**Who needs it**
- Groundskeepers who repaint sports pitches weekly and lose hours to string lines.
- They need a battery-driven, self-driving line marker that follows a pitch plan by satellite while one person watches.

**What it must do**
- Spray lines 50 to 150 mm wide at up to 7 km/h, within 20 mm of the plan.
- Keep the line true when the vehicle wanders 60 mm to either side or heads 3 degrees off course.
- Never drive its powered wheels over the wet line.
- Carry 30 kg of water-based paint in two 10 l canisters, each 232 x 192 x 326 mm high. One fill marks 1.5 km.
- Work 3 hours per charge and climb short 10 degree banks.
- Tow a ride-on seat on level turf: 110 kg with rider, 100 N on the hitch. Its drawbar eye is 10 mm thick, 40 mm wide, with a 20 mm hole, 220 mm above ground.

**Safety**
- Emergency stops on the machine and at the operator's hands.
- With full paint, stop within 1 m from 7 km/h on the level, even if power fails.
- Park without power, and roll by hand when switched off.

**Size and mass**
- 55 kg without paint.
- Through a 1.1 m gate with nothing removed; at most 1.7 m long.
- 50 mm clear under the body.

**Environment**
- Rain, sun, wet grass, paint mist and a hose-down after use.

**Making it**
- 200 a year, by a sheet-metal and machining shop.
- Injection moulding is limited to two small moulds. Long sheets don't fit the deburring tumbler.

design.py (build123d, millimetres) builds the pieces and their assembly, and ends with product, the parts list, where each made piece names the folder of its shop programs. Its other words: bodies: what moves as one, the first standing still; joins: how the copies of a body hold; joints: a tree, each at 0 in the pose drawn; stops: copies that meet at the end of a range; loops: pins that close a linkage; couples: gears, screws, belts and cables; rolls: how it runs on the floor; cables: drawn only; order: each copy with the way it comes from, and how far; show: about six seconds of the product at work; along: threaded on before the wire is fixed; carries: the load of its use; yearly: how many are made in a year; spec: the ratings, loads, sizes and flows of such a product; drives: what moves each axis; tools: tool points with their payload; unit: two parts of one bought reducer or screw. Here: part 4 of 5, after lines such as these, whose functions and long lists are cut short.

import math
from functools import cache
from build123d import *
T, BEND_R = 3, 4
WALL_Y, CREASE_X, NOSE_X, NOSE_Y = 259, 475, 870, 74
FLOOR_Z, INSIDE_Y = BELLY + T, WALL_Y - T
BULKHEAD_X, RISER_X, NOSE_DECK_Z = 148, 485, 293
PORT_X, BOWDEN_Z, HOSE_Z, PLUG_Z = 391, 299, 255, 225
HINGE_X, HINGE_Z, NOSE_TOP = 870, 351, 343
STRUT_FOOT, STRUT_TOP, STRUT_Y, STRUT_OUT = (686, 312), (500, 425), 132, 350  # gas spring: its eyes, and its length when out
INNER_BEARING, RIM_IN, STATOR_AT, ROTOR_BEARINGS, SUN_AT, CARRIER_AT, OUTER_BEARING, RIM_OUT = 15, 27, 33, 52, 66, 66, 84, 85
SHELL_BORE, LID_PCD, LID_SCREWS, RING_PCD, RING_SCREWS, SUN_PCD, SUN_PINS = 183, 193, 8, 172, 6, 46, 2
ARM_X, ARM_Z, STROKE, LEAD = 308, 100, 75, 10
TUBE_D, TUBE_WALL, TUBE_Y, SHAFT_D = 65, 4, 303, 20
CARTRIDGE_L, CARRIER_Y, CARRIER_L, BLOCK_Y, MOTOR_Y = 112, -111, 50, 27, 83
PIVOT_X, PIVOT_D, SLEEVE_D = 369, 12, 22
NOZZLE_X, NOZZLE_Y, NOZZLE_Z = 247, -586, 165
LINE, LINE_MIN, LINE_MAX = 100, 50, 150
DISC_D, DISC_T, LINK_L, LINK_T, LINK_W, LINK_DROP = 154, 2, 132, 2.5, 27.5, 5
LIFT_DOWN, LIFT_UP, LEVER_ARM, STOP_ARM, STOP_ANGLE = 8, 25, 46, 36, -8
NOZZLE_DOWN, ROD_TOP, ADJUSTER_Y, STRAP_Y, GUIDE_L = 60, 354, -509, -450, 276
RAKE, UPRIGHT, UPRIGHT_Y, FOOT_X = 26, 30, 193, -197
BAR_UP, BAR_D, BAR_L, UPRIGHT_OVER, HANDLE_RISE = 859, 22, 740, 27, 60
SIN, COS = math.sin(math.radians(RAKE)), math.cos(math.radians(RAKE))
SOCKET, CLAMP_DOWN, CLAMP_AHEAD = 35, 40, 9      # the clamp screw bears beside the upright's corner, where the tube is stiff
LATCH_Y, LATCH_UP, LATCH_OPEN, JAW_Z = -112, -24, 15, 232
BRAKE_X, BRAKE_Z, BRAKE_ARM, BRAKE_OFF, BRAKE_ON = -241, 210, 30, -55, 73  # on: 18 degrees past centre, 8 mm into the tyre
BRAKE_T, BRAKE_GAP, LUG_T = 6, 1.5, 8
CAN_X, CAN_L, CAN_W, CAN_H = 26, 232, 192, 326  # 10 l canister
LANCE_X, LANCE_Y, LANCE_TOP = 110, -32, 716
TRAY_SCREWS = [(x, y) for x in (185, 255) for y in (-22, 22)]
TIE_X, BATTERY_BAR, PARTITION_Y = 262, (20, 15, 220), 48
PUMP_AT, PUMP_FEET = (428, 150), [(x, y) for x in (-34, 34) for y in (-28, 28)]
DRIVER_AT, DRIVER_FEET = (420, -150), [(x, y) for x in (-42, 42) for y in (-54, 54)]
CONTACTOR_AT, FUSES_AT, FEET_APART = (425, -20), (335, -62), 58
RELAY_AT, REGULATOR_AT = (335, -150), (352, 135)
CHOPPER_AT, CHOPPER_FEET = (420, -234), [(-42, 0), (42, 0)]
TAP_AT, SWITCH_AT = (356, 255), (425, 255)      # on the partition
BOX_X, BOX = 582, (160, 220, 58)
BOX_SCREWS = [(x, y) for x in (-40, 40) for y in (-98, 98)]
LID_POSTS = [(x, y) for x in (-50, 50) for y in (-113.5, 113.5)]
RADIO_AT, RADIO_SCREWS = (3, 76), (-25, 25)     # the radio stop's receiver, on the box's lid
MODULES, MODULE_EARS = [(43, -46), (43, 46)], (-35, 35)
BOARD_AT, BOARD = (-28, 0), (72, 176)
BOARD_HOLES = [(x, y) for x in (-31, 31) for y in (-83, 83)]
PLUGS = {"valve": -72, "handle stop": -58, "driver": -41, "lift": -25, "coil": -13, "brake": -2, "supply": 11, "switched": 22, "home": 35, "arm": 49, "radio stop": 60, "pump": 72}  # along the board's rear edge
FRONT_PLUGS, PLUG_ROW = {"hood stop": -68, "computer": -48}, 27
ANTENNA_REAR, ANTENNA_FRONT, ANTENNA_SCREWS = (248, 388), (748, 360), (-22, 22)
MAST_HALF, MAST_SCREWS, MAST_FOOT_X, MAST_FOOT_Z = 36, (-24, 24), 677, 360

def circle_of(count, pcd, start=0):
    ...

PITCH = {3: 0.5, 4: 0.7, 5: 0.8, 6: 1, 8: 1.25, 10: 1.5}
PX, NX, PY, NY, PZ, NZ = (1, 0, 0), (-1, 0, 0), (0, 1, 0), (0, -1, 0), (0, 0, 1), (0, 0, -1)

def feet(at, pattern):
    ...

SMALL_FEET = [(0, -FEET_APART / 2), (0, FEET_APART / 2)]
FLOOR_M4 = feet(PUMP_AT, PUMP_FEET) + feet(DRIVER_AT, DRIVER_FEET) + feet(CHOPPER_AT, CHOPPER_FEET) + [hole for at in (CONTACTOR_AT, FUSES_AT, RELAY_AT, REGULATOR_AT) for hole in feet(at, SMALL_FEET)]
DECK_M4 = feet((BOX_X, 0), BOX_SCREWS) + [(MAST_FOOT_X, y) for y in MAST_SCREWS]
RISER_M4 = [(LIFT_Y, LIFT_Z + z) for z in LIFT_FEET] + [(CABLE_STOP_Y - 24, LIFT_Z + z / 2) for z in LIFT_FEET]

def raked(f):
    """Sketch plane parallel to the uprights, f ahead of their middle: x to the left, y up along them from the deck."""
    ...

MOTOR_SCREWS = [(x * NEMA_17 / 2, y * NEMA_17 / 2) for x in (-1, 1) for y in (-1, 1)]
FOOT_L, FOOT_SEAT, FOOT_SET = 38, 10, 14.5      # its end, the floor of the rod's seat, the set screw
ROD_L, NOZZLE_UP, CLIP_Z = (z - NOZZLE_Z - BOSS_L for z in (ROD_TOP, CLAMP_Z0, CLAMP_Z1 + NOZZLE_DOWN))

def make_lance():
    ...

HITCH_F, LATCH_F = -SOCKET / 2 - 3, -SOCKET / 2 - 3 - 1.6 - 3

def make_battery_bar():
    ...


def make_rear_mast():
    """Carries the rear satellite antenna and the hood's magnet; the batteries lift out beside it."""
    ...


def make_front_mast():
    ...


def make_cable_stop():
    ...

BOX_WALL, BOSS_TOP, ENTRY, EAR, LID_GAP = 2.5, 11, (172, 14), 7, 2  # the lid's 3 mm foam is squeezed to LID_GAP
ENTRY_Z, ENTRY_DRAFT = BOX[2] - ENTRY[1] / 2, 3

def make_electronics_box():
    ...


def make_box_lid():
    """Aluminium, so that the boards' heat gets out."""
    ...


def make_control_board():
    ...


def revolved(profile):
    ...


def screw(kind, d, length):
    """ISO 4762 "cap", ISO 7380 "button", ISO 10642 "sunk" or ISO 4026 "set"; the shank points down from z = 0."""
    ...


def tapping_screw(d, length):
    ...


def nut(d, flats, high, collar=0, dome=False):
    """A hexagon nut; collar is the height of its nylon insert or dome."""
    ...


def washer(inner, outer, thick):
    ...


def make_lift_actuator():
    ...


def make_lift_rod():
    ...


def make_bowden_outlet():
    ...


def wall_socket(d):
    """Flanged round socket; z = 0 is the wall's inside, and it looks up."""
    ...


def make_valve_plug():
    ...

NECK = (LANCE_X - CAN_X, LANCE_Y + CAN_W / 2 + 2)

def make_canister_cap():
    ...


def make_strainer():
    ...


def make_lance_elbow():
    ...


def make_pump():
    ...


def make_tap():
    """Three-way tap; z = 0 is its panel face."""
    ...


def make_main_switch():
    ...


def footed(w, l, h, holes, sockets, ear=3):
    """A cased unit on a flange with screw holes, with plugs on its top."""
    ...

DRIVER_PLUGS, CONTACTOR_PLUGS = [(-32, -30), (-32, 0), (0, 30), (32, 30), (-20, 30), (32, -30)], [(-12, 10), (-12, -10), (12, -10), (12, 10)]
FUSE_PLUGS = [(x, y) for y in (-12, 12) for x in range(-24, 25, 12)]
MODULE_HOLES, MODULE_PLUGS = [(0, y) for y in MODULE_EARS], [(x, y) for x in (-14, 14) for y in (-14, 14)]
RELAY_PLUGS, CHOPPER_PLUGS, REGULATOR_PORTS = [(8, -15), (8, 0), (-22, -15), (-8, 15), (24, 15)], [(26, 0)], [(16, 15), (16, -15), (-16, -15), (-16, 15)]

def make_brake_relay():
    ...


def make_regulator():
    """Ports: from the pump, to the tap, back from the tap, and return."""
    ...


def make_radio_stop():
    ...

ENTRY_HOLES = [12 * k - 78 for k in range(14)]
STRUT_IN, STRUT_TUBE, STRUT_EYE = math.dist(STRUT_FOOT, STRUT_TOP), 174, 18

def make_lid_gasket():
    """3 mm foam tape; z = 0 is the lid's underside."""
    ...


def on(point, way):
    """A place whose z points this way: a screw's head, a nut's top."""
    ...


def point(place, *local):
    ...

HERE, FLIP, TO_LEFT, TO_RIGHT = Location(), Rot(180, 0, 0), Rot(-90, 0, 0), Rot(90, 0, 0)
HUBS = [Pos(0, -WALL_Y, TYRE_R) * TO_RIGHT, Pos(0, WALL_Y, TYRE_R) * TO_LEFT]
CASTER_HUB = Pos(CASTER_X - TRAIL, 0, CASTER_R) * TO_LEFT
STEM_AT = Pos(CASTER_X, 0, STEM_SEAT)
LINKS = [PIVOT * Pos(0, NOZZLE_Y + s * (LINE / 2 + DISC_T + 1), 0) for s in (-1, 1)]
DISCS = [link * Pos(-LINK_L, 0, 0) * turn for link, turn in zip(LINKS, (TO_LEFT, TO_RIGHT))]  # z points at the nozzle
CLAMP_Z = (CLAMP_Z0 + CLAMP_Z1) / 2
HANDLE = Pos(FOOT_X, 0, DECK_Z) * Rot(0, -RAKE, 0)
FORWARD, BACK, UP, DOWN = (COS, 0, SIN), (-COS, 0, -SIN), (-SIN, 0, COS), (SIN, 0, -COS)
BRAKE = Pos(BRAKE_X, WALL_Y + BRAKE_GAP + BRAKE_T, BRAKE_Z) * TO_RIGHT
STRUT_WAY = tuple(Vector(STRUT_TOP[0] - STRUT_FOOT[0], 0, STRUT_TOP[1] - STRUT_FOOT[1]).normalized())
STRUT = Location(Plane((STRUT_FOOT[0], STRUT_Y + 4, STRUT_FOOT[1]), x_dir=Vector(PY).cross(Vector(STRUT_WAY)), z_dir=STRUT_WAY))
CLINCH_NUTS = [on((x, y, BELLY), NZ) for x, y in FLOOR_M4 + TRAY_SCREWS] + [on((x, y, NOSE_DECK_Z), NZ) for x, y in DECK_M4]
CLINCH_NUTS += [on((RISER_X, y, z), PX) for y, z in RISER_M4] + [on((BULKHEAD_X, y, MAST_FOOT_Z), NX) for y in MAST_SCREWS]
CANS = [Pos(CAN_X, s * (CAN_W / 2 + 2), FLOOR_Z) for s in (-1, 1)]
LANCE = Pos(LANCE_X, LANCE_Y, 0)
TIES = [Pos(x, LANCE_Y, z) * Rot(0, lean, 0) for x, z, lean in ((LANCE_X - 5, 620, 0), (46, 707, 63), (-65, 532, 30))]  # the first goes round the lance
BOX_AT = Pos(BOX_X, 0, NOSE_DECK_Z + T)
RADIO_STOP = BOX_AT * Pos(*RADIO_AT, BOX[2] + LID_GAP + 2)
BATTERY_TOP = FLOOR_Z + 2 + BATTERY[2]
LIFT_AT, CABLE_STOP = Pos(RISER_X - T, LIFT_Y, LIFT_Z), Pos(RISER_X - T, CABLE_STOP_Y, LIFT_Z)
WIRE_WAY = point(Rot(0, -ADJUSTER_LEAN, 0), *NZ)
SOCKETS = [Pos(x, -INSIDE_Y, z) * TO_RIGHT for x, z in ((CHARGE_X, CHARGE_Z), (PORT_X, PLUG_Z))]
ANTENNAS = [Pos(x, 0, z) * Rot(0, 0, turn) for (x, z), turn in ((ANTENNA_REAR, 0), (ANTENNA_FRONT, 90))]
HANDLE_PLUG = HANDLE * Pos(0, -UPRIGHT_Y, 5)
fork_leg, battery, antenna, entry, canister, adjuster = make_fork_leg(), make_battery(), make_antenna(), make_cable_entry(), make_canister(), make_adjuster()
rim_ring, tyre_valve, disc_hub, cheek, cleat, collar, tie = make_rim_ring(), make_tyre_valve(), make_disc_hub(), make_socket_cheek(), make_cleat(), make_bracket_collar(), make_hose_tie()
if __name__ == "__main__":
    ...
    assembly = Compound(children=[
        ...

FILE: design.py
        Pos(TIE_X, BATTERY_BAR[2] / 2, BATTERY_TOP + BATTERY_BAR[1] / 2) * TO_RIGHT * make_battery_bar(),  # Battery bar-1
        Pos(TIE_X, 0, BATTERY_TOP + BATTERY_BAR[1]) * washer(6.4, 12, 0.5),  # Tie washer-1
        Pos(TIE_X, 0, BATTERY_TOP + BATTERY_BAR[1] + 0.5) * revolved([(3, 0), (6, 0), (6, 7.8), (12, 7.8), (12, 13.8), (3, 13.8)]),  # Knurled nut-1
        Pos(*PUMP_AT, FLOOR_Z) * make_pump(),  # Pump-1
        *[Pos(x, y, FLOOR_Z + 5) * screw("cap", 4, 10) for x, y in feet(PUMP_AT, PUMP_FEET)],  # Pump screw
        Pos(*DRIVER_AT, FLOOR_Z) * footed(96, 92, 32, DRIVER_FEET, DRIVER_PLUGS),  # Wheel driver-1
        Pos(*CONTACTOR_AT, FLOOR_Z) * footed(42, 42, 50, SMALL_FEET, CONTACTOR_PLUGS),  # Contactor-1
        Pos(*FUSES_AT, FLOOR_Z) * footed(64, 44, 28, SMALL_FEET, FUSE_PLUGS),  # Fuse box-1
        Pos(*RELAY_AT, FLOOR_Z) * make_brake_relay(),  # Brake relay-1
        Pos(*CHOPPER_AT, FLOOR_Z) * footed(72, 38, 32, CHOPPER_FEET, CHOPPER_PLUGS),  # Brake chopper-1
        Pos(*REGULATOR_AT, FLOOR_Z) * make_regulator(),  # Regulator-1
        *[Pos(x, y, FLOOR_Z + 3) * screw("button", 4, 8) for x, y in FLOOR_M4[len(PUMP_FEET):]],  # Unit screw
        Pos(TAP_AT[0], PARTITION_Y, TAP_AT[1]) * TO_LEFT * Rot(0, 0, 180) * make_tap(),  # Tap-1
        on((TAP_AT[0], PARTITION_Y - T, TAP_AT[1]), NY) * nut(16, 24, 8),  # Tap nut-1
        Pos(SWITCH_AT[0], PARTITION_Y - T, SWITCH_AT[1]) * TO_RIGHT * make_main_switch(),  # Main switch-1
        on((SWITCH_AT[0], PARTITION_Y, SWITCH_AT[1]), PY) * nut(22, 27, 5),  # Switch nut-1
        LIFT_AT * make_lift_actuator(),  # Lift actuator-1
        LIFT_AT * make_lift_rod(),  # Lift rod-1
        CABLE_STOP * make_cable_stop(),  # Cable stop-1
        *[on((RISER_X - T - ear, y, z), NX) * screw("button", 4, 8) for (y, z), ear in zip(RISER_M4, (3, 3, 2, 2))],  # Riser screw
        on((PORT_X, -WALL_Y, BOWDEN_Z), NY) * make_bowden_outlet(),  # Bowden outlet-1
        on((PORT_X, -INSIDE_Y, BOWDEN_Z), PY) * nut(10, 16, 5),  # Outlet nut-1
        SOCKETS[0] * wall_socket(16.6),  # Charge socket-1
        SOCKETS[1] * wall_socket(20.6),  # Valve socket-1
        SOCKETS[1] * make_valve_plug(),  # Valve plug-1
        *[place * Pos(x, 0, T) * screw("button", 3, 8) for place in SOCKETS for x in (-17, 17)],  # Socket screw
        HERE * make_rear_mast(),  # Rear mast-1
        HERE * make_front_mast(),  # Front mast-1
        *[on((BULKHEAD_X + T + 2, y, MAST_FOOT_Z), PX) * screw("button", 4, 8) for y in MAST_SCREWS],  # Mast screw
        *[Pos(MAST_FOOT_X, y, NOSE_DECK_Z + T + 2) * screw("button", 4, 8) for y in MAST_SCREWS],  # Mast screw
        *[place * antenna for place in ANTENNAS],  # Antenna
        *[place * Pos(0, y, -2) * FLIP * screw("button", 4, 8) for place in ANTENNAS for y in ANTENNA_SCREWS],  # Antenna screw
        BOX_AT * make_electronics_box(),  # Electronics box-1
        *[BOX_AT * Pos(x, y, BOX_WALL) * washer(4.3, 9, 0.8) for x, y in BOX_SCREWS],  # Box washer
        *[BOX_AT * Pos(x, y, BOX_WALL + 0.8) * screw("button", 4, 10) for x, y in BOX_SCREWS],  # Box screw
        *[BOX_AT * Rot(0, 0, turn) * Pos(-BOX[0] / 2, 0, ENTRY_Z) * entry for turn in (0, 180)],  # Cable entry
        BOX_AT * Pos(*BOARD_AT, BOSS_TOP) * make_control_board(),  # Control board-1
        *[BOX_AT * Pos(x, y, BOSS_TOP + 1.6) * tapping_screw(2.9, 9.5) for x, y in feet(BOARD_AT, BOARD_HOLES)],  # Board screw
        BOX_AT * Pos(*MODULES[0], BOSS_TOP) * footed(52, 58, 16, MODULE_HOLES, MODULE_PLUGS, 1.6),  # Computer-1
        BOX_AT * Pos(*MODULES[1], BOSS_TOP) * footed(52, 58, 16, MODULE_HOLES, MODULE_PLUGS, 1.6),  # Receiver-1
        *[BOX_AT * Pos(x, y, BOSS_TOP + 1.6) * tapping_screw(2.9, 9.5) for module in MODULES for x, y in feet(module, MODULE_HOLES)],  # Board screw
        BOX_AT * Pos(0, 0, BOX[2] + LID_GAP) * make_box_lid(),  # Box lid-1
        BOX_AT * Pos(0, 0, BOX[2] + LID_GAP) * make_lid_gasket(),  # Lid gasket-1
        RADIO_STOP * make_radio_stop(),  # Radio stop-1
        *[RADIO_STOP * Pos(x, 0, -2) * FLIP * screw("button", 4, 8) for x in RADIO_SCREWS],  # Radio screw
        *[BOX_AT * Pos(x, y, BOX[2] + LID_GAP + 2) * tapping_screw(2.9, 9.5) for x, y in LID_POSTS],  # Box lid screw

        *[place * canister for place in CANS],  # Canister
        CANS[0] * Pos(*NECK, CAN_H - 42) * make_canister_cap(),  # Lance cap-1
        CANS[1] * Pos(*NECK, CAN_H - 42) * revolved([(0, 20), (21, 20), (21, 2), (24, 2), (24, 24, 2), (0, 24)]),  # Canister cap-1
        LANCE * Pos(0, 0, FLOOR_Z + 2) * make_strainer(),  # Strainer-1

        LANCE * Pos(0, 0, FLOOR_Z + 22) * make_lance(),  # Lance-1
        LANCE * Pos(0, 0, LANCE_TOP) * make_lance_elbow(),  # Lance elbow-1
        *[place * tie for place in TIES],  # Hose tie
    ])


# ---------------------------------------------------------------- the product

AL, AL_BAR, AL_TUBE, INOX, INOX_BAR = "aluminium 5052-H32", "aluminium 6061-T6", "aluminium 6063-T6", "stainless steel 304", "stainless steel 303"
WHITE, DARK, RED, BLACK, RUBBER, STEEL = "#f2f2f0 paint", "#1b1b1d paint", "#dd2a12 plastic", "black plastic", "black rubber", "stainless steel"


def made(material, finish, *names, **more):
    return {name: {"folder": name.lower().replace(" ", "_"), "material": material, "finish": finish, **more} for name in names}


def standard(what, *names):
    """Screws, nuts and washers are stainless."""
    stainless = {} if what.startswith(("BEARING", "ORING", "NYLON", "GLAND")) else {"material": INOX, "finish": STEEL}
    return {name: {"bought": what, **stainless} for name in names}


def unit(what, material, finish, grams, *threads, **more):
    return {"bought": what, "material": material, "finish": finish, "grams": grams, **({"threads": list(threads)} if threads else {}), **more}


def thread(male, d, start, end, pitch=None):
    return {"male": male, "d": d, "pitch": pitch or PITCH[d], "from": list(start), "to": list(end)}


def along_z(male, d, z0, z1, pitch=None):
    return thread(male, d, (0, 0, z0), (0, 0, z1), pitch)


def copies(name, count, first=1):
    return [f"{name}-{k}" for k in range(first, first + count)]


def each(k, *names):
    return [f"{name}-{k}" for name in names]


def put(names, way=None, travel=None, **more):
    return {"put": [names] if isinstance(names, str) else names, **({"from": list(way), "travel": travel} if way else {}), **more}


def lower(names, *moves):
    """Lowered into the chassis from above, then moved into place; the moves are given from the place outward."""
    return put(names, path=[list(move) for move in (*moves, (0, 0, 330))])


def group(name, steps, way, travel, **more):
    return [{"group": name, "steps": steps}, put("@" + name, way, travel, **more)]


def rings(name, k):
    return each(k, name + " inner", name + " outer")


def cable(d, finish, *stations):
    """Stations are (body, point) or (body, point, direction); a bare point stays on the body before it."""
    rows = []
    for station in stations:
        rows.append([station[0], *station[1:]] if isinstance(station[0], str) else [rows[-1][0], *(station if isinstance(station[0], tuple) else [station])])
    spots = [Vector(*row[1]) for row in rows]
    for k, row in enumerate(rows):
        if len(row) == 2:
            row.append(((spots[k] - spots[k - 1]).normalized() + (spots[k + 1] - spots[k]).normalized()))
    return {"d": d, "finish": finish, "through": [[body, [round(v, 2) for v in at], [round(v, 3) for v in Vector(*way).normalized()]] for body, at, way in rows]}


HUB_MOTOR, REDUCER = "frameless outrunner motor 160 x 16, 24 V 300 W, 0.25 ohm, 0.6 mH, with Hall sensors", "planetary reducer 5:1, 183 x 18, back-drivable, carrier with an 18 mm hexagon bore"
ARM_MOTOR, BALL_SCREW = "closed-loop stepper NEMA 17 with driver, 24 V 50 W, 0.5 N m", "ball screw SFU1210, 12 x 10"
ACTUATOR, HINGE, VALVE = "linear servo actuator 24 V 8 W, 25 mm, 100 N", "torque hinge 96 mm, 3 N m", "nozzle body with solenoid valve 24 V 7 W, bayonet cap and blue 80 degree flat-fan tip 1.2 l/min"
STOP, GAS_SPRING = "emergency stop 22 mm, two NC contacts, 24 V 3 A", "gas spring 6/15, 140 mm stroke, 50 N, with eyes"

pieces = {
    **made(AL, WHITE, "Floor", "Right wall", "Left wall", "Nose plate", "Nose panel", "Bulkhead", "Partition", "Tail step", "Gusset", "Deck doubler", "Brake lug", "Socket cheek", "Cleat"),
    **made(AL_TUBE, WHITE, "Tail beam", "Cross beam", "Socket"),
    **made(AL_BAR, WHITE, "Socket boss"),
    **made("ASA", "#f4f4f2 plastic", "Right fender", "Left fender"),
    **made("ASA", RED, "Hood", "Hinge block", "Strut block", "Catch block"),
    **made("ABS V0", "grey plastic", "Electronics box"),
    **made("ASA", "#3c4246 plastic", "Wheel cover"),
    **made("structural steel S355", "zinc steel", "Axle plate"),
    **made("alloy steel 42CrMo4", "zinc steel", "Hub axle"),
    **made(AL_BAR, DARK, "Hub lid", "Hub shell", "Rim ring", "Cartridge", "Arm cap", "End cap", "Saddle"),
    **made(AL_TUBE, DARK, "Arm tube"),
    **made(AL_BAR, "aluminium", "Rotor bell", "Caster housing", "Nut carrier", "Bearing block", "Motor mount", "Head block", "Stem spacer", "Wheel spacer", "Strut foot", "Shaft plug"),
    **made(AL_TUBE, "aluminium", "Battery bar"),
    **made(AL, "aluminium", "Battery tray", "Tray divider", "Rear mast", "Front mast", "Cable stop", "Box lid"),
    **made(INOX, STEEL, "Fork crown", "Fork leg", "Stem", "Slide shaft", "Head frame", "Guide strap", "Guide eye", "Nozzle arm", "Nozzle rod", "Nozzle boss", "Bar spacer", "Lift sleeve", "Lift lever", "Outer link", "Inner link", "Guide disc", "Lance", "Upright", "Crossbar", "Stop bracket",
           "Disc hub", "Bracket collar", "Hitch plate", "Hitch jaw", "Hitch floor", "Hitch latch", "Brake lever", "Brake shoe", "Brake pedal"),
    **made(INOX_BAR, STEEL, "End washer", "Caster axle", "Pivot pin"),
    **made(INOX_BAR, STEEL, "Guide foot", threads=[along_z(True, 10, -3, -17), thread(False, 5, (0, -11, FOOT_SET), (0, -5, FOOT_SET))]),
    **made("phosphor bronze", "bronze", "Arm bush", "Sleeve bush"),
    **made("acetal (POM)", BLACK, "Pivot spacer"),
    **made(AL_BAR, "aluminium", "Hinge post"),
    **made("FR4", "green", "Control board"),

    **standard("ISO7380 M3x8", "Socket screw"),
    **standard("ISO7380 M4x8", "Unit screw", "Riser screw", "Mast screw", "Antenna screw", "Handle stop screw", "Radio screw"),
    **standard("ISO7380 M4x10", "Tube screw", "Tray screw", "Box screw"), **standard("ISO7380 M4x20", "Cap screw"),
    **standard("ISO7380 M5x12", "Frame screw", "Nozzle arm screw"), **standard("ISO7380 M5x16", "Fender screw", "Rim screw"), **standard("ISO7380 M5x35", "Bar screw", "Bracket screw"),
    **standard("ISO7380 M6x12", "Pin end screw"), **standard("ISO7380 M6x16", "Hitch screw"),
    **standard("ISO7380 M8x12", "Axle plate screw"), **standard("ISO7380 M8x16", "Caster screw"),
    **standard("ISO4762 M3x60", "Motor screw"), **standard("ISO4762 M4x10", "Pump screw", "Base screw"), **standard("ISO4762 M4x16", "Ball nut screw"),
    **standard("ISO4762 M5x12", "Post screw"), **standard("ISO4762 M5x16", "Lid screw"), **standard("ISO4762 M5x45", "Shaft screw", "Mount screw"),
    **standard("ISO4762 M6x16", "Housing screw", "Saddle screw", "Pin screw"), **standard("ISO4762 M8x20", "Brake stop"),
    **standard("ISO10642 M4x12", "Ring gear screw"), **standard("ISO10642 M6x16", "Axle end screw"),
    **standard("ISO4026 M5x6", "Rod set screw"), **standard("ISO4026 M5x10", "Carrier set screw"), **standard("ISO4026 M6x8", "Saddle set screw"),
    **standard("TAPPING 2.9x9.5", "Board screw", "Box lid screw"), **standard("TAPPING 4.2x16", "Leaf screw"),
    **standard("ISO7040 M5", "Fender nut", "Nozzle arm nut", "Bracket nut"), **standard("ISO7040 M6", "Hitch nut"), **standard("ISO7040 M10", "Guide foot nut", "Brake nut"), **standard("ISO7040 M16", "Stem nut"),
    **standard("ISO4032 M6", "Tie nut", "Adjuster nut"), **standard("ISO4035 M5", "Magnet nut"), **standard("ISO4035 M8", "Screw nut"), **standard("ISO4035 M8x1", "Sensor nut"), **standard("ISO4035 M10", "Aerial nut", "Outlet nut"), **standard("ISO4035 M16x1.5", "Tap nut"),
    **standard("ISO4035 M20x1.5", "Axle nut"), **standard("DIN1587 M5", "Bar nut"), **standard("DIN1587 M6", "Disc nut"), **standard("DIN466 M6", "Knurled nut"),
    **standard("ISO7089 M8", "Caster washer"), **standard("NYLON M8", "Latch washer"), **standard("NYLON M4", "Box washer"), **standard("DIN137 M6", "Tie washer"), **standard("DIN6799 7", "Rod clip"),
    **standard("ROD M6x210", "Tie rod"), **standard("ISO2338 6x36", "Centre pin"), **standard("ISO2338 12x70", "Hitch pin"), **standard("ORING 180x2", "Lid O-ring"), **standard("CLINCH M4", "Clinch nut"), **standard("GLAND M12", "Arm gland"),
    # all ball bearings are sealed (2RS)
    **standard("BEARING 6004", "Lid bearing inner", "Lid bearing outer", "Swivel bearing inner", "Swivel bearing outer"),
    **standard("BEARING 6804", "Rotor bearing inner", "Rotor bearing outer"), **standard("BEARING 6903", "Shell bearing inner", "Shell bearing outer"),
    **standard("BEARING 6001", "Wheel bearing inner", "Wheel bearing outer"), **standard("BEARING 608", "Screw bearing inner", "Screw bearing outer"),
    **{name: {"bought": "BEARING 608", "material": "stainless steel 420", "finish": STEEL} for name in ("Disc bearing inner", "Disc bearing outer")},

    "Tyre": unit("tubeless pneumatic tyre 4.00-8, block tread", "rubber NR", "#262626 rubber", 2100),
    "Tyre valve": unit("low screw-in Schrader tyre valve M6, with sealing ring", "brass", "brass", 4, along_z(True, 6, 0, -9)),
    "Caster tyre": unit("pneumatic tyre 10 x 2.125", "rubber NR", RUBBER, 520),
    "Caster rim": unit("five-spoke rim for a 10 inch tyre, with valve", "PA6-GF30", BLACK, 400),
    "Stator": unit(HUB_MOTOR, "electrical steel M400-50A", "copper", 1650),
    "Magnet ring": unit(HUB_MOTOR, "steel", "blackened steel", 430),
    "Sun gear": unit(REDUCER, "steel", "steel", 70),
    "Planet set": unit(REDUCER, "steel", "steel", 430),
    "Ring gear": unit(REDUCER, "steel", "steel", 620, *[thread(False, 4, (x, y, OUTER_BEARING), (x, y, OUTER_BEARING - 12)) for x, y in circle_of(RING_SCREWS, RING_PCD)]),
    "Encoder ring": unit("magnetic encoder ring 60 x 74, 128 poles", "steel", "blackened steel", 14),
    "Encoder head": unit("encoder read head 5 V, 4096 counts, on a 20 mm hub", "steel", "green plastic", 14),
    "Lip seal": unit("radial shaft seal DIN 3760 26 x 37 x 7", "rubber NBR", RUBBER, 8),
    "Key": unit("parallel key DIN 6885 A 6 x 6 x 16", "steel C45", "steel", 4),
    "Shim": unit("shim ring DIN 988 8 x 12 x 1", "steel", "steel", 0.5),
    "Wiper": unit("rod wiper 20 x 28 x 5, press-in", "TPU", "#b08a4e plastic", 3),
    "Ball screw": unit(BALL_SCREW, "steel", "steel", 190, along_z(True, 8, BLOCK_Y + 17, BLOCK_Y + 25)),
    "Ball nut": unit(BALL_SCREW, "steel", "steel", 130),
    "Coupling": unit("clamp coupling 19 x 25, bores 5 and 8", "aluminium", "aluminium", 15),
    "Arm motor": unit(ARM_MOTOR, "steel", "black paint", 520, *[thread(False, 3, (x, y, 0), (x, y, 6)) for x, y in MOTOR_SCREWS]),
    "Arm motor shaft": unit(ARM_MOTOR, "steel", "steel", 10),
    "Out buffer": unit("rubber buffer ring 19.5 x 30 x 4", "rubber NBR", RUBBER, 2),
    "In buffer": unit("self-adhesive rubber buffer ring 17 x 24 x 5", "rubber NBR", RUBBER, 2),
    "Home sensor": unit("inductive sensor M8 x 1, 24 V, NPN, range 2 mm", "brass", "chrome", 12, along_z(True, 8, 0, 30, 1)),
    "Guide rod": unit("hardened and ground stainless shaft 10 h6 x 304", "stainless steel 420", STEEL, 185),
    "Rod cap": unit("end cap for 10 mm rod", "TPE", BLACK, 1),
    "Weld nut": unit("weld nut DIN 929 M6", INOX, STEEL, 3, along_z(False, 6, 0, 5)),
    "Height screw": unit("knurled thumb screw M6 x 25", INOX, STEEL, 13, along_z(True, 6, 0, 25)),
    "Width screw": unit("knurled thumb screw M6 x 20", INOX, STEEL, 8, along_z(True, 6, 0, 20)),
    "Clamp lever": unit("ratchet clamping lever M8 x 20, 63 mm", INOX, "black paint", 65, along_z(True, 8, 0, 20)),
    "Lift stop": unit("low-head shoulder screw 8 x 16, M6", INOX, STEEL, 11, along_z(True, 6, 0, -11)),
    "Wire pin": unit("shoulder screw 4 x 2, M3", INOX, STEEL, 1, along_z(True, 3, 0, -3)),
    "Disc screw": unit("extra-low-head shoulder screw 8 x 8, M6", INOX, STEEL, 8, along_z(True, 6, 0, -9)),  # its shoulder ends inside the shim, so the nut clamps the inner ring
    "Brake screw": unit("low-head shoulder screw 12 x 16, M10", INOX, STEEL, 34, along_z(True, 10, 0, -16)),
    "Brake washer": unit("thrust washer 12 x 24 x 1.5", "acetal (POM)", "grey plastic", 1),
    "Brake spring": unit("disc spring DIN 2093 B 25, 12.2 x 25 x 0.9, pressed from 1.6 to 1.2 high", "stainless steel 301", STEEL, 3),
    "Strut screw": unit("low-head shoulder screw 8 x 8, M6", INOX, STEEL, 8, along_z(True, 6, 0, -11)),
    "Strut insert": unit("knurled heat-set insert M6 x 12.7", "brass", "brass", 3, along_z(False, 6, 0, 12.7)),
    "Strut rod": unit(GAS_SPRING, "steel", "blackened steel", 45),
    "Strut tube": unit(GAS_SPRING, "steel", "black paint", 80),
    "Hood magnet": unit("ferrite pot magnet 16 mm, 18 N, with M5 stud", "steel", "chrome", 7, along_z(True, 5, -5, -17)),
    "Strike": unit("zinc-plated strike disc 18 x 2 for a pot magnet", "steel", "zinc steel", 4),
    "Lid gasket": unit("self-adhesive foam sealing tape 6 x 3", "EPDM foam", RUBBER, 2),
    "Handle plug": unit("in-line plug and coupling M12, IP67, 24 V 4 A", "PA6", BLACK, 22),
    "Latch screw": unit("low-head shoulder screw 8 x 6, M6", INOX, STEEL, 8, along_z(True, 6, 0, -14)),
    "Latch spring": unit("curved spring washer 8.2 x 16 x 0.7, pressed from 2.2 to 1.4 high", "stainless steel 301", STEEL, 1),
    "Disc shim": unit("spacer ring 8 x 12 x 2", INOX, STEEL, 1),
    "Pin washer": unit("washer ISO 7093 M6", "brass", "brass", 3),
    "Valve": unit(VALVE, "PA6-GF30", BLACK, 190, along_z(False, 13.16, 0, -12, 1.337)),
    "Nozzle cap": unit(VALVE, "PA6", "red plastic", 9),
    "Nozzle tip": unit(VALVE, "acetal (POM)", "blue plastic", 2),
    "Hose fitting": unit("push-in elbow M6 x 0.75 to 6 mm hose", "brass", "brass", 12, thread(True, 6, (0, 0, 0), (-6, 0, 0), 0.75)),
    "Adjuster": unit("Bowden adjuster M6", "brass", "chrome", 7, along_z(True, 6, 0, -10)),
    "Bowden outlet": unit("Bowden wall fitting M10", "PA6", BLACK, 4, along_z(True, 10, 0, -12)),
    "Lift actuator": unit(ACTUATOR, "aluminium", "black paint", 150),
    "Lift rod": unit(ACTUATOR, INOX, STEEL, 25),
    "Charge socket": unit("flanged charging socket 24 V 10 A", "PA6", BLACK, 10, *[thread(False, 3, (x, 0, 0), (x, 0, -4)) for x in (-17, 17)]),
    "Valve socket": unit("flanged round socket IP67 24 V 5 A", "PA6", BLACK, 12, *[thread(False, 3, (x, 0, 0), (x, 0, -4)) for x in (-17, 17)]),
    "Valve plug": unit("keyed round plug IP67 24 V 5 A", "PA6", BLACK, 14),
    "Grip": unit("handlebar grip for a 22 mm bar", "rubber EPDM", RUBBER, 55),
    "End plug": unit("ribbed plug for 30 x 30 tube", "LDPE", BLACK, 6),
    "Grommet": unit("cable grommet for an 8 mm hole", "rubber EPDM", RUBBER, 0.3),
    "Socket grommet": unit("cable grommet for an 8 mm hole in 2 mm sheet", "rubber EPDM", RUBBER, 0.3),
    "Beam grommet": unit("grommet for a 14 mm hole in 2 mm sheet", "rubber EPDM", RUBBER, 0.6),
    "Hose grommet": unit("grommet for a 14 mm hole in 3 mm sheet", "rubber EPDM", RUBBER, 0.7),
    "Sheet grommet": unit("cable grommet for a 12 mm hole in 3 mm sheet", "rubber EPDM", RUBBER, 0.8),
    "Tablet": unit("waterproof 10 inch tablet with its own battery", "PC", "#15181c plastic", 650),
    "Tablet mount": unit("ball-arm tablet cradle with a bolted clamp for a 22 mm bar", "PA6-GF30", BLACK, 520, thread(False, 5, (12 * COS, 0, 12 * SIN), (27 * COS, 0, 27 * SIN))),
    "Handle stop": unit("emergency stop in its box, two NC contacts, 24 V 3 A", "PC", "#8a1a12 plastic", 70, *[thread(False, 4, (0, y, 0), (9, y, 0)) for y in (-14, 14)]),
    "Stop button": unit(STOP, "PC", "#e8402a plastic", 22, along_z(True, 22, 0, -16, 1.5)),
    "Stop contacts": unit(STOP, "PC", BLACK, 26, along_z(False, 22, 0, -18, 1.5)),
    "Radio stop": unit("radio emergency stop: receiver 24 V 2 W with built-in aerial, sealed foot and two safety contacts 3 A that open within 0.1 s of the press or 0.5 s of losing the signal, and its hand transmitter", "PC", BLACK, 80,
                       *[thread(False, 4, (x, 0, 0), (x, 0, 8)) for x in RADIO_SCREWS]),
    "Long aerial": unit("UHF whip aerial, M10 foot", "steel", BLACK, 45, along_z(True, 10, 0, -14)),
    "Short aerial": unit("2.4 GHz and LTE stub aerial, M10 foot", "ABS", BLACK, 20, along_z(True, 10, 0, -14)),
    "Hinge base": unit(HINGE, "zinc", "black paint", 65),
    "Hinge leaf": unit(HINGE, "zinc", "black paint", 70),
    "Battery": unit("lithium battery 24 V 25 Ah with BMS, protection and thermistor", "ABS", BLACK, 4700),
    "Pump": unit("diaphragm pump 24 V 48 W, 4 l/min, with 4 bar pressure switch, 3/8 inch ports", "PP", BLACK, 850),
    "Regulator": unit("bypass pressure regulator 1 to 5 bar, set to 3 bar, 6 l/min, with a tee in its return", "PP", "grey plastic", 90),
    "Tap": unit("three-way tap, panel mount M16", "PP", "grey plastic", 45, along_z(True, 16, 0, -13, 1.5)),
    "Main switch": unit("battery switch 24 V 100 A", "PA6", "red plastic", 90, along_z(True, 22, 0, -13, 1.5)),
    "Switch nut": unit("panel nut M22 x 1.5", "PA6", BLACK, 2, along_z(False, 22, 0, 5, 1.5)),
    "Wheel driver": unit("two-channel brushless driver 24 V 2 x 30 A, with a limit on the channels' sum, potted", "aluminium", DARK, 420),
    "Brake relay": unit("dynamic brake relay, four changeover contacts 40 A that short both motors at rest, coil 24 V 4 W, with a free-wheel lever", "PBT-GF30 V0", BLACK, 160),
    "Brake chopper": unit("shunt regulator for a 24 V bus, clamps at 30 V, with its 1.5 ohm resistor, 600 W peak", "aluminium", "aluminium", 170),
    "Contactor": unit("two-pole contactor 24 V 100 A, coil 4 W, with a 47 ohm precharge resistor across its first pole", "PBT-GF30 V0", BLACK, 190),
    "Fuse box": unit("fuse box 24 V with two 40 A fuses and ideal diodes, 10 A fuses for board and charger, and a negative bus", "PA6-GF30 V0", BLACK, 150),
    "Antenna": unit("dual-band satellite antenna 5 V", "ASA", "white plastic", 130, *[thread(False, 4, (0, y, 0), (0, y, 8)) for y in ANTENNA_SCREWS]),
    "Computer": unit("navigation computer with inertial unit and radio, 24 V 5 W", "aluminium", DARK, 85),
    "Receiver": unit("dual RTK receiver with modem, 5 V 2 W", "aluminium", "aluminium", 70),
    "Cable entry": unit("split cable entry strip, 14 ways", "rubber EPDM", RUBBER, 22),  # each way has an insert for its cable, or a blind plug
    "Canister": unit("paint canister 10 l", "HDPE", "#f6f6f6 plastic", 450, thread(True, 42, (*NECK, CAN_H - 42), (*NECK, CAN_H - 22), 4)),
    "Lance cap": unit("canister cap with holes for lance and return", "HDPE", "white plastic", 12, along_z(False, 42, 2, 20, 4)),
    "Canister cap": unit("canister cap", "HDPE", "white plastic", 12, along_z(False, 42, 2, 20, 4)),
    "Strainer": unit("suction strainer 3/8 inch, push-in for 12 mm tube", INOX, STEEL, 25),
    "Lance elbow": unit("push-in elbow 12 mm tube to 10 mm hose", "acetal (POM)", BLACK, 14),
    "Hose tie": unit("cable tie 4.8 mm", "PA6", "white plastic", 0.5),
}

OUT = {1: NY, 2: PY}
WHEELS = {1: "right wheel", 2: "left wheel"}
ROTORS = {1: "right rotor", 2: "left rotor"}

bodies = {"frame": ["Floor-1"]}
for k in (1, 2):
    bodies[WHEELS[k]] = (each(k, "Hub shell", "Hub lid", "Rim ring", "Tyre", "Tyre valve", "Wheel cover", "Ring gear", "Lip seal", "Lid O-ring", "Lid bearing outer", "Shell bearing outer", "Encoder ring")
                         + [c for n in ("Lid screw", "Rim screw") for c in copies(n, LID_SCREWS, LID_SCREWS * (k - 1) + 1)] + copies("Ring gear screw", RING_SCREWS, RING_SCREWS * (k - 1) + 1))
    bodies[ROTORS[k]] = each(k, "Rotor bell", "Magnet ring", "Sun gear") + copies("Rotor bearing outer", 2, 2 * k - 1)
bodies |= {
    "caster": each(1, "Fork crown", "Stem", "Stem nut", "Stem spacer", "Caster axle") + [c for n in ("Fork leg", "Swivel bearing inner", "Wheel bearing inner", "Wheel spacer", "Caster washer", "Caster screw") for c in copies(n, 2)],
    "caster wheel": each(1, "Caster rim", "Caster tyre") + copies("Wheel bearing outer", 2),
    "arm screw": each(1, "Ball screw", "Shim", "Screw nut", "Coupling", "Arm motor shaft") + copies("Screw bearing inner", 2),
    "head": each(1, "Slide shaft", "Shaft plug", "Nut carrier", "Ball nut", "Out buffer", "Head block", "Shaft screw", "Head frame", "Guide strap", "Guide eye", "Nozzle arm", "Weld nut", "Height screw", "Pivot pin", "Pin screw", "Pivot spacer",
                 "Pin washer", "Pin end screw", "Lift stop", "Adjuster", "Adjuster nut")
    + copies("Ball nut screw", 4) + copies("Carrier set screw", 2) + copies("Frame screw", 3) + copies("Nozzle arm screw", 2) + copies("Nozzle arm nut", 2),
    "nozzle": each(1, "Nozzle rod", "Nozzle boss", "Hose fitting", "Valve", "Nozzle cap", "Nozzle tip", "Rod clip"),
    "sleeve": each(1, "Lift sleeve", "Lift lever", "Centre pin", "Wire pin") + copies("Sleeve bush", 2),
    "outer link": ["Outer link-1", "Weld nut-2"] + each(1, "Width screw", "Disc screw", "Disc nut", "Disc shim", "Disc bearing inner"),
    "inner link": ["Inner link-1", "Weld nut-3"] + each(2, "Width screw", "Disc screw", "Disc nut", "Disc shim", "Disc bearing inner"),
    "outer disc": each(1, "Guide disc", "Disc hub", "Disc bearing outer"),
    "inner disc": each(2, "Guide disc", "Disc hub", "Disc bearing outer"),
    "lift rod": ["Lift rod-1"],
    "handle": each(1, "Crossbar", "Stop bracket", "Handle stop", "Tablet mount", "Mount screw", "Tablet", "Grommet")
    + [c for n in ("Upright", "End plug", "Grip", "Bar spacer", "Bar screw", "Bar nut", "Bracket collar", "Bracket screw", "Bracket nut", "Handle stop screw") for c in copies(n, 2)],
    "hood": each(1, "Hood", "Hinge block", "Hinge leaf", "Stop button", "Stop contacts", "Long aerial", "Short aerial", "Strut block", "Strut insert", "Catch block", "Strike")
    + copies("Aerial nut", 2) + copies("Leaf screw", 2) + ["Strut screw-2"],
    "strut rod": ["Strut rod-1"],
    "strut tube": ["Strut tube-1"],
    "handle plug": ["Handle plug-1"],
    "latch": each(1, "Hitch latch", "Hitch pin"),
    "brake": each(1, "Brake lever", "Brake shoe", "Brake pedal"),
}

joins = [[f"{a}-1", f"{b}-1", "weld"] for a, b in (  # TIG
    ("Floor", "Right wall"), ("Floor", "Left wall"), ("Floor", "Bulkhead"), ("Floor", "Partition"), ("Floor", "Tail beam"), ("Floor", "Cross beam"), ("Floor", "Nose panel"), ("Nose panel", "Nose plate"),
    ("Bulkhead", "Right wall"), ("Bulkhead", "Left wall"), ("Tail beam", "Right wall"), ("Fork crown", "Stem"), ("Head frame", "Guide strap"), ("Hitch plate", "Hitch jaw"), ("Nozzle arm", "Weld nut"),
    ("Brake lever", "Brake shoe"), ("Brake lever", "Brake pedal"), ("Floor", "Deck doubler"), ("Deck doubler", "Right wall"), ("Deck doubler", "Left wall"), ("Brake lug", "Left wall"), ("Brake lug", "Tail beam"),
    ("Guide strap", "Guide eye"), ("Nozzle rod", "Nozzle boss"), ("Lift sleeve", "Centre pin"), ("Tail step", "Tail beam"), ("Hitch jaw", "Hitch floor"), ("Hitch latch", "Hitch pin"))]
joins += [[cheek, other, "weld"] for cheek, socket in zip(copies("Socket cheek", 4), ["Socket-1"] * 2 + ["Socket-2"] * 2) for other in (socket, "Tail beam-1", "Floor-1")]
joins += [[cleat, "Floor-1", "weld"] for cleat in copies("Cleat", 4)]
joins += [[gusset, other, "weld"] for gusset, wall in zip(copies("Gusset", 4), ["Right wall-1"] * 2 + ["Left wall-1"] * 2) for other in ("Floor-1", wall)]
joins += [[clinched, sheet, "press"] for clinched, sheet in zip(copies("Clinch nut", len(CLINCH_NUTS))[::-1], ["Bulkhead-1"] * 2 + ["Floor-1"] * len(CLINCH_NUTS))]  # the sheet flows into the nut's undercut
joins += [["Outer link-1", "Weld nut-2", "weld"], ["Inner link-1", "Weld nut-3", "weld"], *[["Hood-1", f"{block} block-1", "glue"] for block in ("Hinge", "Strut", "Catch")],
          ["Strike-1", "Catch block-1", "glue"], ["Lid gasket-1", "Box lid-1", "glue"], ["In buffer-1", "Bearing block-1", "glue"], ["Out buffer-1", "Slide shaft-1", "press"],
          ["Shaft plug-1", "Slide shaft-1", "glue"], ["Wiper-1", "Arm cap-1", "press"], ["Hose tie-1", "Lance-1", "tie"],
          ["Coupling-1", "Ball screw-1", "clamp"], ["Coupling-1", "Arm motor shaft-1", "clamp"], ["Rod cap-1", "Guide rod-1", "press"], ["Strainer-1", "Canister-1", "rests"],
          ["Tablet-1", "Tablet mount-1", "clamp"],
          ["Strut insert-1", "Strut block-1", "press"],  # melted in
          ["Valve plug-1", "Valve socket-1", "press"],  # locked by its coupling ring
          ["Strainer-1", "Lance-1", "press"], ["Lance elbow-1", "Lance-1", "press"],  # push-in fittings, which grip by a toothed collet and seal by an O-ring
          ["Caster tyre-1", "Caster rim-1", "press"], *[[*each(k, "Tyre", "Hub shell"), "press"] for k in (1, 2)]]  # air pressure holds the beads on their rims
for k in (1, 2):
    joins += [[*each(k, a, b), how] for a, b, how in (
        ("Socket", "Socket boss", "weld"), ("Lip seal", "Hub lid", "press"), ("Lid bearing outer", "Hub lid", "press"), ("Shell bearing outer", "Hub shell", "press"), ("Encoder ring", "Hub lid", "glue"), ("Encoder head", "Hub axle", "glue"), ("Magnet ring", "Rotor bell", "glue"), ("Sun gear", "Rotor bell", "press"),
        ("Wheel cover", "Rim ring", "snap"), ("End plug", "Upright", "press"), ("Guide disc", "Disc hub", "weld"), ("Disc bearing outer", "Disc hub", "press"))]
    joins += [[f"{a}-{k}", f"{b}-1", how] for a, b, how in (
        ("Socket", "Floor", "weld"), ("Fork leg", "Fork crown", "weld"), ("Socket", "Tail step", "weld"), ("Arm bush", "Cartridge", "press"), ("Sleeve bush", "Lift sleeve", "press"), ("Grip", "Crossbar", "press"), ("Canister", "Floor", "rests"),
        ("Swivel bearing outer", "Caster housing", "press"), ("Wheel bearing outer", "Caster rim", "press"))]
    joins += [[name, f"Rotor bell-{k}", "press"] for name in copies("Rotor bearing outer", 2, 2 * k - 1)]

NARROW, WIDE = (LINE - LINE_MIN) / 2, (LINE_MAX - LINE) / 2
LIFT_PULL = 0.7  # mm of wire a degree; the mean of a ratio that falls from 0.8 to 0.55 as the discs rise
STRUT_ARMS = [math.dist(eye, (HINGE_X, HINGE_Z)) for eye in (STRUT_FOOT, STRUT_TOP)]
SHUT, OPEN = (math.degrees(math.acos((STRUT_ARMS[0] ** 2 + STRUT_ARMS[1] ** 2 - length ** 2) / (2 * math.prod(STRUT_ARMS)))) for length in (STRUT_IN, STRUT_OUT))
HOOD_OPEN = round(OPEN - SHUT, 1)


def joint(name, kind, on_body, moves, at, axis, span=None, **more):
    return {"name": name, "type": kind, "on": on_body, "moves": moves, "at": list(at), "axis": list(axis), **({"range": span} if span else {}), **more}


joints = [
    *[joint(name, "hinge", "frame", name, point(HUBS[k - 1], 0, 0, 56), PY) for k in (1, 2) for name in (WHEELS[k], ROTORS[k])],
    joint("caster swivel", "hinge", "frame", "caster", point(STEM_AT, 0, 0, 0), PZ),
    joint("caster wheel", "hinge", "caster", "caster wheel", point(CASTER_HUB, 0, 0, 0), PY),
    joint("arm", "slide", "frame", "head", (ARM_X, -TUBE_Y, ARM_Z), NY, [-STROKE, STROKE]),
    joint("arm screw", "hinge", "frame", "arm screw", (ARM_X, BLOCK_Y, ARM_Z), PY),
    joint("lift pull", "slide", "frame", "lift rod", point(LIFT_AT, -16, -45, 0), PY, [-LIFT_DOWN * LIFT_PULL, LIFT_UP * LIFT_PULL]),
    joint("disc lift", "hinge", "head", "sleeve", (PIVOT_X, NOZZLE_Y, ARM_Z), PY, [-LIFT_DOWN, LIFT_UP]),
    joint("outer width", "slide", "sleeve", "outer link", point(LINKS[0], 0, 0, 0), NY, [-NARROW, WIDE], holds_by=["Width screw-1", "Lift sleeve-1"]),
    joint("inner width", "slide", "sleeve", "inner link", point(LINKS[1], 0, 0, 0), PY, [-NARROW, WIDE], holds_by=["Width screw-2", "Lift sleeve-1"]),
    joint("outer disc", "hinge", "outer link", "outer disc", point(DISCS[0], 0, 0, 2), PY),
    joint("inner disc", "hinge", "inner link", "inner disc", point(DISCS[1], 0, 0, 2), PY),
    joint("nozzle height", "slide", "head", "nozzle", (NOZZLE_X, NOZZLE_Y, CLAMP_Z), PZ, [-NOZZLE_DOWN, NOZZLE_UP], holds_by=["Height screw-1", "Nozzle rod-1"]),
    joint("handle height", "slide", "frame", "handle", point(HANDLE, 0, -UPRIGHT_Y, -CLAMP_DOWN), UP, [0, HANDLE_RISE], holds_by=["Clamp lever-1", "Upright-1"], comes_out=True),
    joint("handle plug", "hinge", "frame", "handle plug", point(HANDLE_PLUG, 0, 0, 40), UP, slack=True),  # it has no hinge, and is held only by its leads
    joint("hood", "hinge", "frame", "hood", (HINGE_X, 0, HINGE_Z), PY, [0, HOOD_OPEN], holds_by=["Hinge base-1", "Hinge leaf-1"]),
    joint("strut swing", "hinge", "frame", "strut rod", point(STRUT, 0, 0, 0), PY, [0, 65]),
    joint("strut", "slide", "strut rod", "strut tube", point(STRUT, 0, 0, STRUT_IN / 2), STRUT_WAY, [0, round(STRUT_OUT - STRUT_IN, 1)]),
    joint("hitch latch", "hinge", "frame", "latch", raked(LATCH_F).from_local_coords((LATCH_Y, LATCH_UP, 1.5)), FORWARD, [0, LATCH_OPEN], holds_by=["Latch spring-1", "Hitch latch-1"]),
    joint("parking brake", "hinge", "frame", "brake", point(BRAKE, 0, 0, BRAKE_T / 2), NY, [0, BRAKE_ON], holds_by=["Brake spring-1", "Brake lever-1"]),
]


def hub_steps(k):
    out, inward = OUT[k], OUT[3 - k]
    return [lower(f"Axle plate-{k}", Vector(inward) * 70), put(copies("Axle plate screw", 4, 4 * k - 3), out, 20), *group(f"drive {k}", [
        put(f"Hub axle-{k}"),
        *group(f"lid {k}", [put(f"Hub lid-{k}"), put(f"Lip seal-{k}", inward, 15), put(rings("Lid bearing", k), out, 25), put(f"Encoder ring-{k}", out, 15), put(f"Lid O-ring-{k}", out, 15)], out, 100),
        put(f"Encoder head-{k}", out, 80), put(f"Key-{k}", PX, 15), put(f"Stator-{k}", out, 80),
        *group(f"rotor {k}", [put(f"Rotor bell-{k}"), put(f"Magnet ring-{k}", inward, 20), put(rings("Rotor bearing", 2 * k - 1), out, 25), put(rings("Rotor bearing", 2 * k), out, 25)], out, 80),
        put(each(k, "Sun gear", "Planet set", "Ring gear"), out, 50), put(rings("Shell bearing", k), out, 20), put(f"End washer-{k}", out, 15), put(f"Axle end screw-{k}", out, 25),
        put(f"Hub shell-{k}", out, 110),
        put(copies("Lid screw", LID_SCREWS, LID_SCREWS * (k - 1) + 1), inward, 25), put(copies("Ring gear screw", RING_SCREWS, RING_SCREWS * (k - 1) + 1), out, 25), put(f"Tyre valve-{k}", out, 15),
        put(f"Tyre-{k}", out, 110), put(f"Rim ring-{k}", out, 25), put(copies("Rim screw", LID_SCREWS, LID_SCREWS * (k - 1) + 1), out, 25), put(f"Wheel cover-{k}", out, 20),
    ], out, 60), lower(f"Axle nut-{k}", Vector(inward) * 70)]


# Screws in tapped holes get threadlocker, threads in the paint's way get sealant, and each axle's bore is potted round its cable.
# Each hub shell is warmed to 80 C, so that it slides over its bearing and shrinks onto it.
# The arm tube's front screws are tightened first, so that cartridge and bearing block bear on the same side of its bore and stand in line.
UNDERNEATH = len(FLOOR_M4 + TRAY_SCREWS + DECK_M4)
order = [
    put("Floor-1"), put(copies("Clinch nut", UNDERNEATH), NZ, 10), put(copies("Clinch nut", len(RISER_M4), UNDERNEATH + 1), PX, 10),
    put("Cross beam-1", NZ, 30), put("Tail beam-1", PZ, 30), put(copies("Gusset", 4) + ["Deck doubler-1"], PZ, 30), put("Brake lug-1", PY, 20),
    *[step for k in (1, 2) for step in group(f"socket {k}", [put(f"Socket-{k}"), put(f"Socket boss-{k}", OUT[3 - k], 20)], UP, 90)],
    put(copies("Socket cheek", 4), PX, 50), put(copies("Cleat", 4), PZ, 30),
    put("Tail step-1", UP, 90), *group("bulkhead", [put("Bulkhead-1"), put(copies("Clinch nut", 2, len(CLINCH_NUTS) - 1), NX, 10)], PZ, 40),
    put("Partition-1", PZ, 170), put("Right wall-1", NY, 80), put("Left wall-1", PY, 80), put("Nose panel-1", PX, 30), put("Nose plate-1", PX, 30),
    put(copies("Sheet grommet", 3), PX, 15), put("Sheet grommet-4", NY, 15), put(copies("Hose grommet", 2) + copies("Beam grommet", 2), NX, 15), put(copies("Beam grommet", 2, 3), PX, 12),
    put("Socket grommet-1", FORWARD, 15),
    *group("swivel", [put("Caster housing-1"), put(rings("Swivel bearing", 1), NZ, 25), put("Stem spacer-1", PZ, 50), put(rings("Swivel bearing", 2), PZ, 25)], NZ, 60),
    put(copies("Housing screw", 4), PZ, 25),
    *group("caster", [put("Fork crown-1"), put("Fork leg-1", NY, 15), put("Fork leg-2", PY, 15), put("Stem-1", PZ, 20), *group("caster wheel", [
        put("Caster rim-1"), put("Caster tyre-1", PY, 60), put(rings("Wheel bearing", 1), NY, 20), put("Caster axle-1", PY, 80), put(rings("Wheel bearing", 2), PY, 25),
        put("Wheel spacer-1", NY, 15), put("Wheel spacer-2", PY, 15)], NZ, 170),
        *[put(f"{name}-{k}", OUT[k], 25) for k in (1, 2) for name in ("Caster washer", "Caster screw")]], NZ, 130),
    put("Stem nut-1", PZ, 35),
    *hub_steps(1), *hub_steps(2),
    *group("arm", [
        put("Arm tube-1"), put("Saddle-1", NY, 80), put("Saddle-2", PY, 80), put(copies("Saddle set screw", 2), NZ, 15),
        *group("spindle", [
            put(each(1, "Ball screw", "Ball nut")), put("Nut carrier-1", NY, 125), put(copies("Ball nut screw", 4), PY, 140),
            *group("screw bearing", [put("Bearing block-1"), put("In buffer-1", NY, 15), put(rings("Screw bearing", 1), PY, 25), put(rings("Screw bearing", 2), PY, 25)], PY, 50),
            put("Shim-1", PY, 30), put("Screw nut-1", PY, 30), put("Motor mount-1", PY, 45), put("Coupling-1", PY, 45), put(each(1, "Arm motor", "Arm motor shaft"), PY, 35), put(copies("Motor screw", 4), NY, 65),
            put("Slide shaft-1", NY, 100), put("Shaft plug-1", NY, 30), put("Carrier set screw-1", NX, 15), put("Carrier set screw-2", PX, 15), put("Out buffer-1", NY, 400)], PY, 810),
        *group("guide", [put("Cartridge-1"), put("Arm bush-1", NY, 30), put("Arm bush-2", PY, 30), put("Arm cap-1", NY, 20), put("Wiper-1", NY, 10), put(copies("Cap screw", 2), NY, 25)], NY, 320),
        put("End cap-1", PY, 30), put(copies("Tube screw", 6)[1::2], PX, 20), put(copies("Tube screw", 6)[::2], NX, 20),
        put(each(1, "Home sensor", "Arm gland"), PZ, 25), put("Sensor nut-1", PZ, 35)], NZ, 80),
    put(copies("Saddle screw", 4), PZ, 25),
    put("Guide foot-1", NY, 30), put("Guide foot nut-1", PY, 25), put("Guide rod-1", NY, 40), put("Rod set screw-1", point(on((0, 0, 0), NY), 0, -1, 0), 15),
    put("Bowden outlet-1", NY, 25), put("Outlet nut-1", PY, 20), put(each(1, "Charge socket", "Valve socket"), PY, 15), put(copies("Socket screw", 4), NY, 15), put("Valve plug-1", NY, 20),
    lower("Brake chopper-1", (0, 0, 10), (0, 60, 0)), lower(each(1, "Pump", "Wheel driver", "Contactor", "Fuse box", "Brake relay", "Regulator")), lower(copies("Pump screw", 4)), lower(copies("Unit screw", len(FLOOR_M4) - len(PUMP_FEET))),
    lower(each(1, "Lift actuator", "Lift rod"), (-15, 0, 0)), lower("Cable stop-1", (-15, 0, 0)), lower(copies("Riser screw", 4), (-45, 0, 0)), lower("Adjuster-2", (0, -15, 0)), lower("Adjuster nut-2", (0, 15, 0)),
    lower("Tap-1", (0, 40, 0)), lower("Tap nut-1", (0, -35, 0)), lower("Main switch-1", (0, -35, 0)), lower("Switch nut-1", (0, 35, 0)),
    lower("Battery tray-1"), lower("Tray divider-1"), lower(copies("Tray screw", 4)), put("Tie rod-1", PZ, 30), put("Tie nut-1", PZ, 210), put("Tie nut-2", NZ, 15),
    *group("rear antenna", [put("Rear mast-1"), put("Antenna-1", PZ, 20), put(copies("Antenna screw", 2), NZ, 15),
                            *group("magnet", [put("Hood magnet-1"), put("Magnet nut-1", NZ, 15)], PZ, 20), put("Magnet nut-2", NZ, 15)], PZ, 60), put(copies("Mast screw", 2), PX, 15),
    *group("front antenna", [put("Front mast-1"), put("Antenna-2", PZ, 20), put(copies("Antenna screw", 2, 3), NZ, 15)], PZ, 80), put(copies("Mast screw", 2, 3), PZ, 15),
    *group("box", [put("Electronics box-1"), put(each(1, "Control board", "Computer", "Receiver"), PZ, 60), put(copies("Board screw", 8), PZ, 15), put(copies("Cable entry", 2), PZ, 25)], PZ, 90),
    put(copies("Box washer", 4), PZ, 15), put(copies("Box screw", 4), PZ, 15), *group("box lid", [put("Box lid-1"), put("Lid gasket-1", NZ, 10), put("Radio stop-1", PZ, 20), put(copies("Radio screw", 2), NZ, 15)], PZ, 20), put(copies("Box lid screw", 4), PZ, 15),
    *group("hitch", [put("Hitch plate-1"), put("Hitch jaw-1", NX, 30), put("Hitch floor-1", NZ, 20)], UP, 100), put(copies("Hitch screw", 2), BACK, 25), put("Latch washer-1", BACK, 15),
    *group("latch", [put("Hitch latch-1"), put("Hitch pin-1", DOWN, 15)], UP, 100), put("Latch spring-1", BACK, 10), put("Latch screw-1", BACK, 25),
    lower(copies("Hitch nut", 3), Vector(FORWARD) * 15, (90, 0, 0)),
    put("Brake washer-1", PY, 10), *group("brake", [put("Brake lever-1"), put("Brake shoe-1", PY, 20), put("Brake pedal-1", NY, 20)], NX, 110),
    put("Brake spring-1", PY, 10), put("Brake screw-1", PY, 40), put("Brake nut-1", NY, 20), put("Brake stop-1", NY, 25),
    *[lower(f"Clamp lever-{k}", Vector(OUT[3 - k]) * 25, (60, 0, 0)) for k in (1, 2)],
    put(each(1, "Right fender", "Left fender"), PZ, 220), put(copies("Fender screw", 6), PZ, 25), *[lower(copies("Fender nut", 3, 3 * k - 2), (0, 0, -15), Vector(OUT[3 - k]) * 35 + Vector(40, 0, 0)) for k in (1, 2)],
    put(copies("Battery", 2), PZ, 270), lower("Battery bar-1", (0, 0, 38), (50, 0, 0)), *[lower(name, (0, 0, 22), (50, 0, 0)) for name in each(1, "Tie washer", "Knurled nut")],
    *group("head", [
        put("Head block-1"), *group("frame", [put("Head frame-1"), put("Guide strap-1", (1, 0, 1), 20), put("Guide eye-1", NX, 15)], (1, 0, 1), 40), put(copies("Frame screw", 3), NY, 20),
        *group("nozzle arm", [put("Nozzle arm-1"), put("Weld nut-1", NX, 15)], NY, 30), put(copies("Nozzle arm screw", 2), NY, 20), put(copies("Nozzle arm nut", 2), PY, 15),
        put("Adjuster-1", -Vector(WIRE_WAY), 20), put("Adjuster nut-1", WIRE_WAY, 12),
        put("Pivot pin-1", NY, 30), put("Pin screw-1", PY, 25), put("Pivot spacer-1", NY, 190),
        *group("discs", [put("Lift sleeve-1"), put("Centre pin-1", point(Rot(0, -LINK_DROP, 0), 0, 0, -1), 20), *[step for k, link in ((1, "Outer link-1"), (2, "Inner link-1")) for step in group(f"link {k}", [
            put(link), put(f"Weld nut-{k + 1}", PZ, 15), put(f"Disc shim-{k}", OUT[3 - k], 10),
            *group(f"disc {k}", [put(f"Guide disc-{k}"), put(f"Disc hub-{k}", OUT[3 - k], 10), put(rings("Disc bearing", k), OUT[3 - k], 15)], OUT[3 - k], 10), put(f"Disc screw-{k}", OUT[3 - k], 20), put(f"Disc nut-{k}", OUT[k], 20)], OUT[k], 70)],
            put(copies("Width screw", 2), point(Rot(0, -LINK_DROP, 0), 0, 0, 1), 25), put("Lift lever-1", PY, 15), put("Wire pin-1", PY, 10), put("Sleeve bush-1", PY, 25), put("Sleeve bush-2", NY, 25)], NY, 190),
        put("Pin washer-1", NY, 10), put("Pin end screw-1", NY, 20), put("Lift stop-1", NY, 200),
        *group("nozzle", [put("Nozzle boss-1"), put("Nozzle rod-1", PZ, 20), put("Hose fitting-1", PX, 15), put(each(1, "Valve", "Nozzle cap", "Nozzle tip"), NZ, 25)], NZ, 350),
        put("Rod clip-1", NX, 20), put("Height screw-1", NX, 30)], NY, 160),
    put("Shaft screw-1", NX, 50), put("Rod cap-1", NY, 15),
    *group("hood", [put("Hood-1"), put("Hinge block-1", NZ, 50),
                    *group("hinge", [put("Hinge post-1"), put(each(1, "Hinge leaf", "Hinge base"), PZ, 20), put(copies("Base screw", 2), PZ, 25)], NZ, 40), put(copies("Leaf screw", 2), NZ, 20),
                    *group("catch", [put("Catch block-1"), put("Strike-1", NZ, 10)], NZ, 150),
                    *group("strut", [put("Strut block-1"), put("Strut insert-1", PY, 20), put(each(1, "Strut rod", "Strut tube"), PY, 20), put("Strut foot-1", NY, 20), put(copies("Strut screw", 2), PY, 25)], NZ, 150),
                    put(each(1, "Stop button", "Long aerial", "Short aerial"), point(Rot(0, 5, 0), 0, 0, 1), 25), put(["Stop contacts-1"] + copies("Aerial nut", 2), point(Rot(0, 5, 0), 0, 0, -1), 25)], PZ, 180),
    put(copies("Post screw", 4), NZ, 20), put("Handle plug-1", UP, 20),
    *group("handle", [put("Crossbar-1"), put("Bracket collar-2", NY, 330), put("Bracket collar-1", NY, 260), put("Tablet mount-1", PY, 280), put("Mount screw-1", BACK, 50),
                      *[step for k in (1, 2) for step in group(f"upright {k}", [put(f"Upright-{k}"), put(f"Bar spacer-{k}", UP, 50), put(f"End plug-{k}", UP, 20)], OUT[k], 200)], put(copies("Bar screw", 2), BACK, 45), put(copies("Bar nut", 2), FORWARD, 15),
                      *group("stop bracket", [put("Stop bracket-1"), put("Handle stop-1", FORWARD, 110), put(copies("Handle stop screw", 2), BACK, 15)], DOWN, 60),
                      put(copies("Bracket screw", 2), BACK, 40), put(copies("Bracket nut", 2), FORWARD, 15), put("Grommet-1", NY, 10), put("Grip-1", NY, 125), put("Grip-2", PY, 125),
                      put("Tablet-1", NY, 170)], UP, 230),
    put(copies("Canister", 2), PZ, 330), put("Canister cap-1", PZ, 50),
    *group("lance", [put("Lance-1"), put("Lance cap-1", PZ, 300), put("Strainer-1", NZ, 25), put("Lance elbow-1", PZ, 25)], PZ, 340),
    put(copies("Hose tie", 3), in_place="tied"),
]

ENTRY_REAR, ENTRY_FRONT, ENTRY_AT = BOX_X - BOX[0] / 2, BOX_X + BOX[0] / 2, NOSE_DECK_Z + T + ENTRY_Z
BOARD_TOP = NOSE_DECK_Z + T + BOSS_TOP + 1.6

def from_board(plug, hole):
    """From a plug on the control board out through the box's rear entry."""
    x, y = BOX_X + BOARD_AT[0] - PLUG_ROW + 3, ENTRY_HOLES[hole]
    return [("frame", (x, PLUGS[plug], BOARD_TOP), PZ), ((ENTRY_REAR + 6, y, ENTRY_AT), NX), ((ENTRY_REAR - 6, y, ENTRY_AT), NX)]


def top_plug(at, plugs, k, high):
    return at[0] + plugs[k][0], at[1] + plugs[k][1], FLOOR_Z + high + 6


def module_plug(module, k):
    return point(BOX_AT, MODULES[module][0] + MODULE_PLUGS[k][0], MODULES[module][1] + MODULE_PLUGS[k][1], BOSS_TOP + 22)
